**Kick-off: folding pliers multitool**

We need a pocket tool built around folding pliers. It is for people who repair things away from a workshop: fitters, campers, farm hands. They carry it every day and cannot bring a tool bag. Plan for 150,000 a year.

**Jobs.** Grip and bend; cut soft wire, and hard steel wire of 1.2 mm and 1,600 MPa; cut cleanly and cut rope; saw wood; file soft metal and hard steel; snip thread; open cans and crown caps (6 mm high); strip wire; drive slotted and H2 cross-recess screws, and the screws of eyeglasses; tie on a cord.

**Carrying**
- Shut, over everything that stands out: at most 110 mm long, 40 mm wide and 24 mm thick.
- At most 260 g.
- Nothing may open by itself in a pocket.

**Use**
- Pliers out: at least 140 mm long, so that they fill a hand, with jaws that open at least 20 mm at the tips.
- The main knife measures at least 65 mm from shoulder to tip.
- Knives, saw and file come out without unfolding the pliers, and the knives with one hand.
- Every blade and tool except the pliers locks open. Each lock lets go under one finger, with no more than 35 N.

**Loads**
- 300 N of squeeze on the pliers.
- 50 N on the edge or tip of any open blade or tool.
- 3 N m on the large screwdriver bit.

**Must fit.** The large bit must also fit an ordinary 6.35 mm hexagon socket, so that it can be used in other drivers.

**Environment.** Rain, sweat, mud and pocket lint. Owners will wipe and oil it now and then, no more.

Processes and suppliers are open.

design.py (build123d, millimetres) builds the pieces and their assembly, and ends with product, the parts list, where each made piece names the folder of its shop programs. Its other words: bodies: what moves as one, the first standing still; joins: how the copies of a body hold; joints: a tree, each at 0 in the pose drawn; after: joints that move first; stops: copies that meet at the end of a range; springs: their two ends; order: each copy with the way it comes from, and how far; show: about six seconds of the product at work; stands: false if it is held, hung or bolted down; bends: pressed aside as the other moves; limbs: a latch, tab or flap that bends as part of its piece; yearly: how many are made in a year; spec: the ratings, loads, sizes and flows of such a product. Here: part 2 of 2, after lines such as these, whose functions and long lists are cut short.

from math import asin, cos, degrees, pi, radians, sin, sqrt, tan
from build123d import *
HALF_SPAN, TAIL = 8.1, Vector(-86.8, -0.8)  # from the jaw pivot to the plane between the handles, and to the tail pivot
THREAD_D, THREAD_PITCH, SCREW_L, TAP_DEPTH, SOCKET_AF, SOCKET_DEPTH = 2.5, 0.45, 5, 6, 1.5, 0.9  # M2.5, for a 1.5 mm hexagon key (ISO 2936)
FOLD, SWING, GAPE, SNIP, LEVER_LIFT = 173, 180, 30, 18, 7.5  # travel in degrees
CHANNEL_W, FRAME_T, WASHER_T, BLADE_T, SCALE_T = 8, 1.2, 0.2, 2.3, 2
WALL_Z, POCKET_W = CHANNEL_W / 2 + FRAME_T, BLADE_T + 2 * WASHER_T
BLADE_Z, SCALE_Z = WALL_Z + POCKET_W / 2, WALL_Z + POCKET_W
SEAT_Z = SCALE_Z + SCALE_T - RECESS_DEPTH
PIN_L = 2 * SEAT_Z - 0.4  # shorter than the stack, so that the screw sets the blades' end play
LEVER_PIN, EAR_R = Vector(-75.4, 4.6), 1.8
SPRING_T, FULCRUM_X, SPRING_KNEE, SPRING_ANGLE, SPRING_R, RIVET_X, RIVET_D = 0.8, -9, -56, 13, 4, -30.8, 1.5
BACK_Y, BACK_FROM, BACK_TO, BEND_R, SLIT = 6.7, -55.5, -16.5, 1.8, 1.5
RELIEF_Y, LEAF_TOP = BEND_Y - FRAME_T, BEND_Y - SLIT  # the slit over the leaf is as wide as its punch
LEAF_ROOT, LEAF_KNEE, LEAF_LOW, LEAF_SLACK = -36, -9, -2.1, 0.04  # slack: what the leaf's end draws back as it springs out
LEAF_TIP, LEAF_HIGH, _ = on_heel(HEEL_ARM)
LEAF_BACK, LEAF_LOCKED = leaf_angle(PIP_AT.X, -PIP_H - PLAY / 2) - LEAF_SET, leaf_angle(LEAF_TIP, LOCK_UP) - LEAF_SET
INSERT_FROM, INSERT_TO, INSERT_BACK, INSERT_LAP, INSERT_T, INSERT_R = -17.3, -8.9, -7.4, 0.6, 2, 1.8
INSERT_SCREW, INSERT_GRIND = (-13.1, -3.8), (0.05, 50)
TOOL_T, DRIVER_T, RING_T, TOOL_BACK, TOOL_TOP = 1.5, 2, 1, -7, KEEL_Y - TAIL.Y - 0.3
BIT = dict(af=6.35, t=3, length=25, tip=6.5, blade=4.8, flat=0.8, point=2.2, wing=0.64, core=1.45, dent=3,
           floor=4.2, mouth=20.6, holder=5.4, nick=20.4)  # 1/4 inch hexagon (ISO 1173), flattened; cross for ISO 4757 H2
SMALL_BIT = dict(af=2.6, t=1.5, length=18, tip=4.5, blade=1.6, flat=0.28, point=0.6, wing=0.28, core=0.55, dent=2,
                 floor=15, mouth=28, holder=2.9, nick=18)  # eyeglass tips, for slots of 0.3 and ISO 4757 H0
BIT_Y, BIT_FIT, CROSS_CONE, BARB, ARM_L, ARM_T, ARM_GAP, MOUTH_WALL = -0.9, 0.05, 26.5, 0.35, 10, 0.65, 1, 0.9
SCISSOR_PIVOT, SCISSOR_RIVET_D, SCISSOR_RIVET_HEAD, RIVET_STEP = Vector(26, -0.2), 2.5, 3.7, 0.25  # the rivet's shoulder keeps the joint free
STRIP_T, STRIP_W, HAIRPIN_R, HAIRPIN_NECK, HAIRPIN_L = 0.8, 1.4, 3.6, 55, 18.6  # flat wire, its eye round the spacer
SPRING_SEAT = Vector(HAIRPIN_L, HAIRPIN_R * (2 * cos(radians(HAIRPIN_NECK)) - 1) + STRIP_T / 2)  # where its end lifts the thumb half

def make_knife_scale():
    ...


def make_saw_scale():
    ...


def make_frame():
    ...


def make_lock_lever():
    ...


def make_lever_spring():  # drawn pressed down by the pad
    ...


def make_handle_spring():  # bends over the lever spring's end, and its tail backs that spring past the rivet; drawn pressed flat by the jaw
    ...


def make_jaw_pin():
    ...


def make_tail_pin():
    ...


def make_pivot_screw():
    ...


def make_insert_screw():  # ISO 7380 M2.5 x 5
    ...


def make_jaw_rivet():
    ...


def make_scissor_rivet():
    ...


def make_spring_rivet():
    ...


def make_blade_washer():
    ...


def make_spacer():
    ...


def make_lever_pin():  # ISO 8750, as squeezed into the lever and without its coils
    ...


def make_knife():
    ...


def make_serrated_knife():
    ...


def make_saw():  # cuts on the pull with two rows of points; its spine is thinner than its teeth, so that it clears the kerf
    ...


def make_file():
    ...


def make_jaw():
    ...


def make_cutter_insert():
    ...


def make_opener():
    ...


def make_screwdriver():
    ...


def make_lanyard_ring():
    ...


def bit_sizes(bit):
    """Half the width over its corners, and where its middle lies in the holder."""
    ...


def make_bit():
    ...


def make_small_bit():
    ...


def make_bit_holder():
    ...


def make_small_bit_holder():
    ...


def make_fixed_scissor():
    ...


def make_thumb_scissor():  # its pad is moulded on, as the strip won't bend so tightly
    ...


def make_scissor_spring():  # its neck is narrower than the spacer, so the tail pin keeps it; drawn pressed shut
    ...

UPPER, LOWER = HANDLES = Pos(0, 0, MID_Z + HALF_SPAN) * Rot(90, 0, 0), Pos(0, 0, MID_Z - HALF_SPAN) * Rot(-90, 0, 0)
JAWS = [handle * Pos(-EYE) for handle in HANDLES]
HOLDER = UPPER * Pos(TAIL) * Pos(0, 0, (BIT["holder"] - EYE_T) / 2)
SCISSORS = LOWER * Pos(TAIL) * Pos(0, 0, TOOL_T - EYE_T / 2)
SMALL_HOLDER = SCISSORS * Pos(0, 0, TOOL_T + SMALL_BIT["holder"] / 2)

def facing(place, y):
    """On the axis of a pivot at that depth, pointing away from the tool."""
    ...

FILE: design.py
if __name__ == "__main__":
    frame, knife_scale, saw_scale, jaw, insert = make_frame(), make_knife_scale(), make_saw_scale(), make_jaw(), make_cutter_insert()
    lever, lever_pin, spring, rivet, washer = make_lock_lever(), make_lever_pin(), make_lever_spring(), make_spring_rivet(), make_blade_washer()
    jaw_pin, tail_pin, screw, insert_screw = make_jaw_pin(), make_tail_pin(), make_pivot_screw(), make_insert_screw()
    handle_spring = make_handle_spring()
    washer_z = [side * (BLADE_Z + face * (BLADE_T + WASHER_T) / 2) for side in (1, -1) for face in (-1, 1)]
    assembly = Compound(children=[
        *[h * frame for h in HANDLES],  # Frame
        *[h * Pos(0, 0, SCALE_Z) * knife_scale for h in HANDLES],  # Knife scale
        *[h * Pos(0, 0, -SCALE_Z) * saw_scale for h in HANDLES],  # Saw scale
        *[h * lever for h in HANDLES],  # Lock lever
        *[h * Pos(LEVER_PIN) * lever_pin for h in HANDLES],  # Lever pin
        *[h * spring for h in HANDLES],  # Lever spring
        *[h * handle_spring for h in HANDLES],  # Handle spring
        *[h * Location((RIVET_X, BACK_Y), (-90, 0, 0)) * rivet for h in HANDLES],  # Spring rivet
        *[facing(h, -SEAT_Z) * jaw_pin for h in HANDLES],  # Jaw pin
        *[facing(h * Pos(TAIL), -SEAT_Z) * tail_pin for h in HANDLES],  # Tail pin
        *[facing(h * Pos(at), SEAT_Z) * screw for h in HANDLES for at in (Vector(), TAIL)],  # Pivot screw with thread lock
        *[h * Pos(0, 0, z) * washer for h in HANDLES for z in washer_z],  # Blade washer
        UPPER * Pos(0, 0, BLADE_Z) * make_knife(),  # Knife-1
        UPPER * Pos(0, 0, -BLADE_Z) * make_file(),  # File-1
        LOWER * Pos(0, 0, BLADE_Z) * make_serrated_knife(),  # Serrated knife-1
        LOWER * Pos(0, 0, -BLADE_Z) * make_saw(),  # Saw-1
        *[j * jaw for j in JAWS],  # Jaw
        JAWS[0] * make_jaw_rivet(),  # Jaw rivet-1
        *[j * insert for j in JAWS],  # Cutter insert
        *[j * Pos(*INSERT_SCREW, INSERT_T) * insert_screw for j in JAWS],  # Insert screw with thread lock
        HOLDER * make_bit_holder(),  # Bit holder-1
        HOLDER * Pos(bit_sizes(BIT)[1], BIT_Y) * make_bit(),  # Bit-1
        HOLDER * Pos(0, 0, (BIT["holder"] + TOOL_T) / 2) * make_opener(),  # Opener-1
        HOLDER * Pos(0, 0, (BIT["holder"] + RING_T) / 2 + TOOL_T) * make_lanyard_ring(),  # Lanyard ring-1
        SCISSORS * make_fixed_scissor(),  # Fixed scissor-1
        SCISSORS * make_thumb_scissor(),  # Thumb scissor-1
        SCISSORS * Pos(SCISSOR_PIVOT) * make_scissor_rivet(),  # Scissor rivet-1
        SCISSORS * Pos(0, 0, TOOL_T / 2) * make_scissor_spring(),  # Scissor spring-1
        SCISSORS * Pos(0, 0, TOOL_T / 2) * make_spacer(),  # Spacer-1
        SMALL_HOLDER * make_small_bit_holder(),  # Small bit holder-1
        SMALL_HOLDER * Pos(bit_sizes(SMALL_BIT)[1], BIT_Y) * make_small_bit(),  # Small bit-1
        SMALL_HOLDER * Pos(0, 0, (SMALL_BIT["holder"] + DRIVER_T) / 2) * make_screwdriver(),  # Screwdriver-1
    ])


def made(names, material, finish="stainless steel", **more):
    return {name: {"folder": name.lower().replace(" ", "_"), "material": material, "finish": finish, **more} for name in names}


def hinge(name, on, moves, place, travel, **more):
    """It turns clockwise about the Z axis of a place."""
    return {"name": name, "type": "hinge", "on": on, "moves": moves, "at": place.position, "axis": -place.z_axis.direction, "range": [0, travel], **more}


def stop(joint, at, *between):
    return {"joint": joint, "at": at, "between": between}


def copies(name, per_handle, n):
    return [f"{name}-{k + 1}" for k in range((n - 1) * per_handle, n * per_handle)]


def put(names, way):
    return {"put": names.split(", "), "from": way, "travel": 25}


SIDE, SCREW, JAW_SCREW = {1: "upper", 2: "lower"}, "Pivot screw with thread lock", "Insert screw with thread lock"
BLADES = {"Knife": (1, 1), "File": (1, -1), "Serrated knife": (2, 1), "Saw": (2, -1)}  # handle, and side of it
LEAVES = [f"{name.lower()} leaf" for name in BLADES]
TOOLS = {"Bit holder": 1, "Opener": 1, "Lanyard ring": 1, "Fixed scissor": 2, "Small bit holder": 2, "Screwdriver": 2}
NEAR, FAR, UP, DOWN = (0, -1, 0), (0, 1, 0), (0, 0, 1), (0, 0, -1)
UNFOLDED = {"upper fold": FOLD, "lower fold": FOLD}
THREAD = {"d": THREAD_D, "pitch": THREAD_PITCH}

product = {
    "name": "Folding pliers multitool",
    "yearly": 150000,
    "stands": False,
    "pieces": {
        **made(("Frame", "Lock lever", "Jaw", "Cutter insert", "Thumb scissor", "Bit", "Small bit", *BLADES, *TOOLS), "stainless steel 420"),
        **made(("Knife scale", "Saw scale"), "aluminium 6061-T6", "black anodised aluminium"),
        **made(("Jaw pin", "Tail pin"), "stainless steel 420", threads=[{**THREAD, "male": False, "from": (0, 0, -PIN_L), "to": (0, 0, TAP_DEPTH - PIN_L)}]),
        **made([SCREW], "stainless steel 304", folder="pivot_screw", threads=[{**THREAD, "male": True, "from": (0, 0, 0), "to": (0, 0, -SCREW_L)}]),
        **made(("Jaw rivet", "Scissor rivet"), "stainless steel 304", set=True),
        **made(("Lever spring", "Handle spring", "Scissor spring"), "stainless spring steel 301", flexible=True),
        **made(["Spacer"], "stainless steel 304"),
        **made(["Blade washer"], "phosphor bronze", "bronze"),
        JAW_SCREW: {"bought": "ISO7380 M2.5x5", "finish": "stainless steel"},
        "Spring rivet": {"bought": "RIVET 1.5x2.8", "finish": "stainless steel"},
        "Lever pin": {"bought": "coiled spring pin ISO 8750 1.2 x 10, martensitic stainless", "material": "stainless steel 420", "finish": "stainless steel"},
    },
    "bodies": {
        "upper jaw": ["Jaw-1", "Cutter insert-1", f"{JAW_SCREW}-1"],
        "lower jaw": ["Jaw-2", "Jaw rivet-1", "Cutter insert-2", f"{JAW_SCREW}-2"],
        **{f"{side} handle": [f"{name}-{n}" for name in ("Frame", "Knife scale", "Saw scale", "Lever spring", "Handle spring", "Spring rivet", "Jaw pin", "Tail pin")]
           + copies(SCREW, 2, n) + copies("Blade washer", 4, n) + (["Spacer-1"] if n == 2 else []) for n, side in SIDE.items()},
        **{f"{side} lever": [f"Lock lever-{n}", f"Lever pin-{n}"] for n, side in SIDE.items()},
        **{name.lower(): [f"{name}-1"] for name in (*BLADES, "Opener", "Lanyard ring", "Screwdriver")},
        "bit holder": ["Bit holder-1", "Bit-1"],
        "small bit holder": ["Small bit holder-1", "Small bit-1"],
        "fixed scissor": ["Fixed scissor-1", "Scissor spring-1"],
        "thumb scissor": ["Thumb scissor-1", "Scissor rivet-1"],
    },

    "joins": [["Jaw rivet-1", "Jaw-2", "stake"], ["Scissor rivet-1", "Thumb scissor-1", "stake"],
              ["Bit-1", "Bit holder-1", "snap"], ["Small bit-1", "Small bit holder-1", "snap"],
              ["Lever pin-1", "Lock lever-1", "press"], ["Lever pin-2", "Lock lever-2", "press"]],
    "joints": [
        hinge("pliers", "upper jaw", "lower jaw", JAWS[0], GAPE, after=UNFOLDED, holds_by="hand"),
        # From shut, both handles are spread together while their noses part the jaws a little; only then does each swing alone
        hinge("upper fold", "upper jaw", "upper handle", UPPER, FOLD, after={"lower fold": FOLD}, holds_by=["Handle spring-1", "Jaw-1"]),
        hinge("lower fold", "lower jaw", "lower handle", LOWER, FOLD, after={"upper fold": FOLD}, holds_by=["Handle spring-2", "Jaw-2"]),
        *[hinge(f"{side} lock", f"{side} handle", f"{side} lever", HANDLES[n - 1] * Pos(LEVER_PIN), LEVER_LIFT) for n, side in SIDE.items()],
        # An opening blade pushes the pip out of its dimple itself. No latch blocks the blades while the pliers are out
        *[hinge(name.lower(), f"{SIDE[n]} handle", name.lower(), HANDLES[n - 1], SWING, after={f"{name.lower()} leaf": LEAF_BACK},
                holds_by=[f"{name.lower()} leaf", f"{name}-1"]) for name, (n, _) in BLADES.items()],
        # The pad is pressed to free a tool, shut or open. The handles need only be spread
        *[hinge(name.lower(), f"{SIDE[n]} handle", name.lower(), HANDLES[n - 1] * Pos(TAIL), SWING, after={**UNFOLDED, f"{SIDE[n]} lock": LEVER_LIFT},
                holds_by=[f"Lock lever-{n}", f"{name}-1"]) for name, n in TOOLS.items()],
        # The spring opens the scissors as soon as they leave the lever's keel, which keeps them shut when stowed
        hinge("snip", "fixed scissor", "thumb scissor", SCISSORS * Pos(SCISSOR_PIVOT), SNIP, after={**UNFOLDED, "fixed scissor": SWING}),
    ],
    "limbs": [
        # A leaf springs onto the heel's ramp by itself, and the thumb presses it back to shut the blade
        *[{"name": f"{name.lower()} leaf", "of": f"Frame-{n}", "range": [LEAF_BACK, LEAF_LOCKED], "after": {name.lower(): SWING},
           "box": [(LEAF_ROOT, LEAF_LOW - 0.1, side * (CHANNEL_W / 2 - 0.1)), (LEAF_TIP + 0.4, LEAF_HIGH + 0.02, side * (WALL_Z + 0.7))],
           "at": (HANDLES[n - 1] * Pos(LEAF_ROOT, (LEAF_LOW + LEAF_TOP) / 2, side * (WALL_Z - FRAME_T / 2))).position,
           "axis": -side * HANDLES[n - 1].y_axis.direction} for name, (n, side) in BLADES.items()],
    ],
    "stops": [
        stop("pliers", 0, "Jaw-1", "Jaw-2"), stop("pliers", GAPE, "Jaw-1", "Jaw-2"),
        stop("snip", 0, "Thumb scissor-1", "Fixed scissor-1"), stop("snip", SNIP, "Thumb scissor-1", "Fixed scissor-1"),
        *[stop(f"{side} fold", FOLD, f"Frame-{n}", f"Jaw-{n}") for n, side in SIDE.items()],
        stop("upper lock", 0, "Lock lever-1", "Opener-1"), stop("lower lock", 0, "Lock lever-2", "Screwdriver-1"),  # on all three tangs
        *[stop(f"{side} lock", LEVER_LIFT, f"Lock lever-{n}", f"Frame-{n}") for n, side in SIDE.items()],
        *[stop(name.lower(), at, f"{name}-1", f"Frame-{n}") for name, (n, _) in BLADES.items() for at in (0, SWING)],
        *[stop(f"{name.lower()} leaf", LEAF_LOCKED, f"{name.lower()} leaf", f"{name}-1") for name in BLADES],
        *[stop(name.lower(), SWING, f"{name}-1", f"Lock lever-{n}") for name, n in TOOLS.items()],
    ],
    "bends": [[f"{leaf}-{n}", f"{cam}-{n}"] for leaf, cam in (("Lever spring", "Lock lever"), ("Handle spring", "Jaw")) for n in SIDE],
    "springs": [{"copy": "Scissor spring-1", "from": ["fixed scissor", (SCISSORS * Pos(HAIRPIN_L, -HAIRPIN_R, TOOL_T / 2)).position],
                 "to": ["thumb scissor", (SCISSORS * Pos(SPRING_SEAT + Vector(0, 0, TOOL_T / 2))).position]}],

    "order": [
        {"put": ["Jaw-1"]}, put("Jaw-2", NEAR), put("Jaw rivet-1", FAR),
        put("Cutter insert-1", NEAR), put(f"{JAW_SCREW}-1", NEAR), put("Cutter insert-2", FAR), put(f"{JAW_SCREW}-2", FAR),
        {"group": "scissors", "steps": [{"put": ["Fixed scissor-1"]}, put("Thumb scissor-1", FAR), put("Scissor rivet-1", NEAR), put("Scissor spring-1", FAR),
                                        put("Spacer-1", FAR)]},
        {"group": "driver", "steps": [{"put": ["Bit holder-1"]}, put("Bit-1", (1, 0, 0))]},
        {"group": "small driver", "steps": [{"put": ["Small bit holder-1"]}, put("Small bit-1", (1, 0, 0))]},
        # The spring rivets are set in place, and guide rods keep tools, washers and blades until the pins push them out
        *[{"group": f"{SIDE[n]} channel", "steps": [
            {"put": [f"Frame-{n}"]}, put(f"Lever spring-{n}", inner), put(f"Handle spring-{n}", inner), put(f"Spring rivet-{n}", back),
            put(f"Lock lever-{n}", back), put(f"Lever pin-{n}", NEAR), *[put(tool, inner) for tool in tools]]}
          for n, back, inner, tools in ((1, UP, DOWN, ("@driver", "Opener-1", "Lanyard ring-1")), (2, DOWN, UP, ("@scissors", "@small driver", "Screwdriver-1")))],
        put("@upper channel", UP), put("@lower channel", DOWN),
        put("Blade washer-1, Blade washer-7", NEAR), put("Knife-1, Saw-1", NEAR), put("Blade washer-2, Blade washer-8", NEAR),
        put("Knife scale-1, Saw scale-2", NEAR), put("Jaw pin-1, Jaw pin-2, Tail pin-1, Tail pin-2", NEAR),
        put("Blade washer-3, Blade washer-5", FAR), put("File-1, Serrated knife-1", FAR), put("Blade washer-4, Blade washer-6", FAR),
        put("Saw scale-1, Knife scale-2", FAR), put(", ".join(copies(SCREW, 4, 1)), FAR),
    ],
    "show": [{"move": move, "seconds": seconds} for move, seconds in (
        (dict.fromkeys(LEAVES, LEAF_BACK), 0.1), ({"knife": SWING, "serrated knife": 135, "file": 70, "saw": 90}, 0.9),
        ({"knife leaf": LEAF_LOCKED}, 0.3), ({"knife leaf": LEAF_BACK}, 0.2), ({name.lower(): 0 for name in BLADES}, 0.7), (dict.fromkeys(LEAVES, 0), 0.1),
        ({"upper fold": 30, "lower fold": 30, "pliers": 18}, 0.3), (UNFOLDED, 0.9),
        ({"pliers": GAPE}, 0.4), ({"pliers": 0}, 0.4), ({"upper lock": LEVER_LIFT, "lower lock": LEVER_LIFT}, 0.2),
        ({"fixed scissor": SWING, "bit holder": SWING}, 0.8), ({"upper lock": 0, "lower lock": 0}, 0.2), ({"snip": SNIP}, 0.3), ({"snip": 0}, 0.3))],
    "spec": {"size": [100, None, 36], "grams": 235,
             "loads": [{"joint": "pliers", "newtons": 300}, {"joint": "upper fold", "newton_metres": 18}, {"joint": "knife", "newtons": 50}]},
}
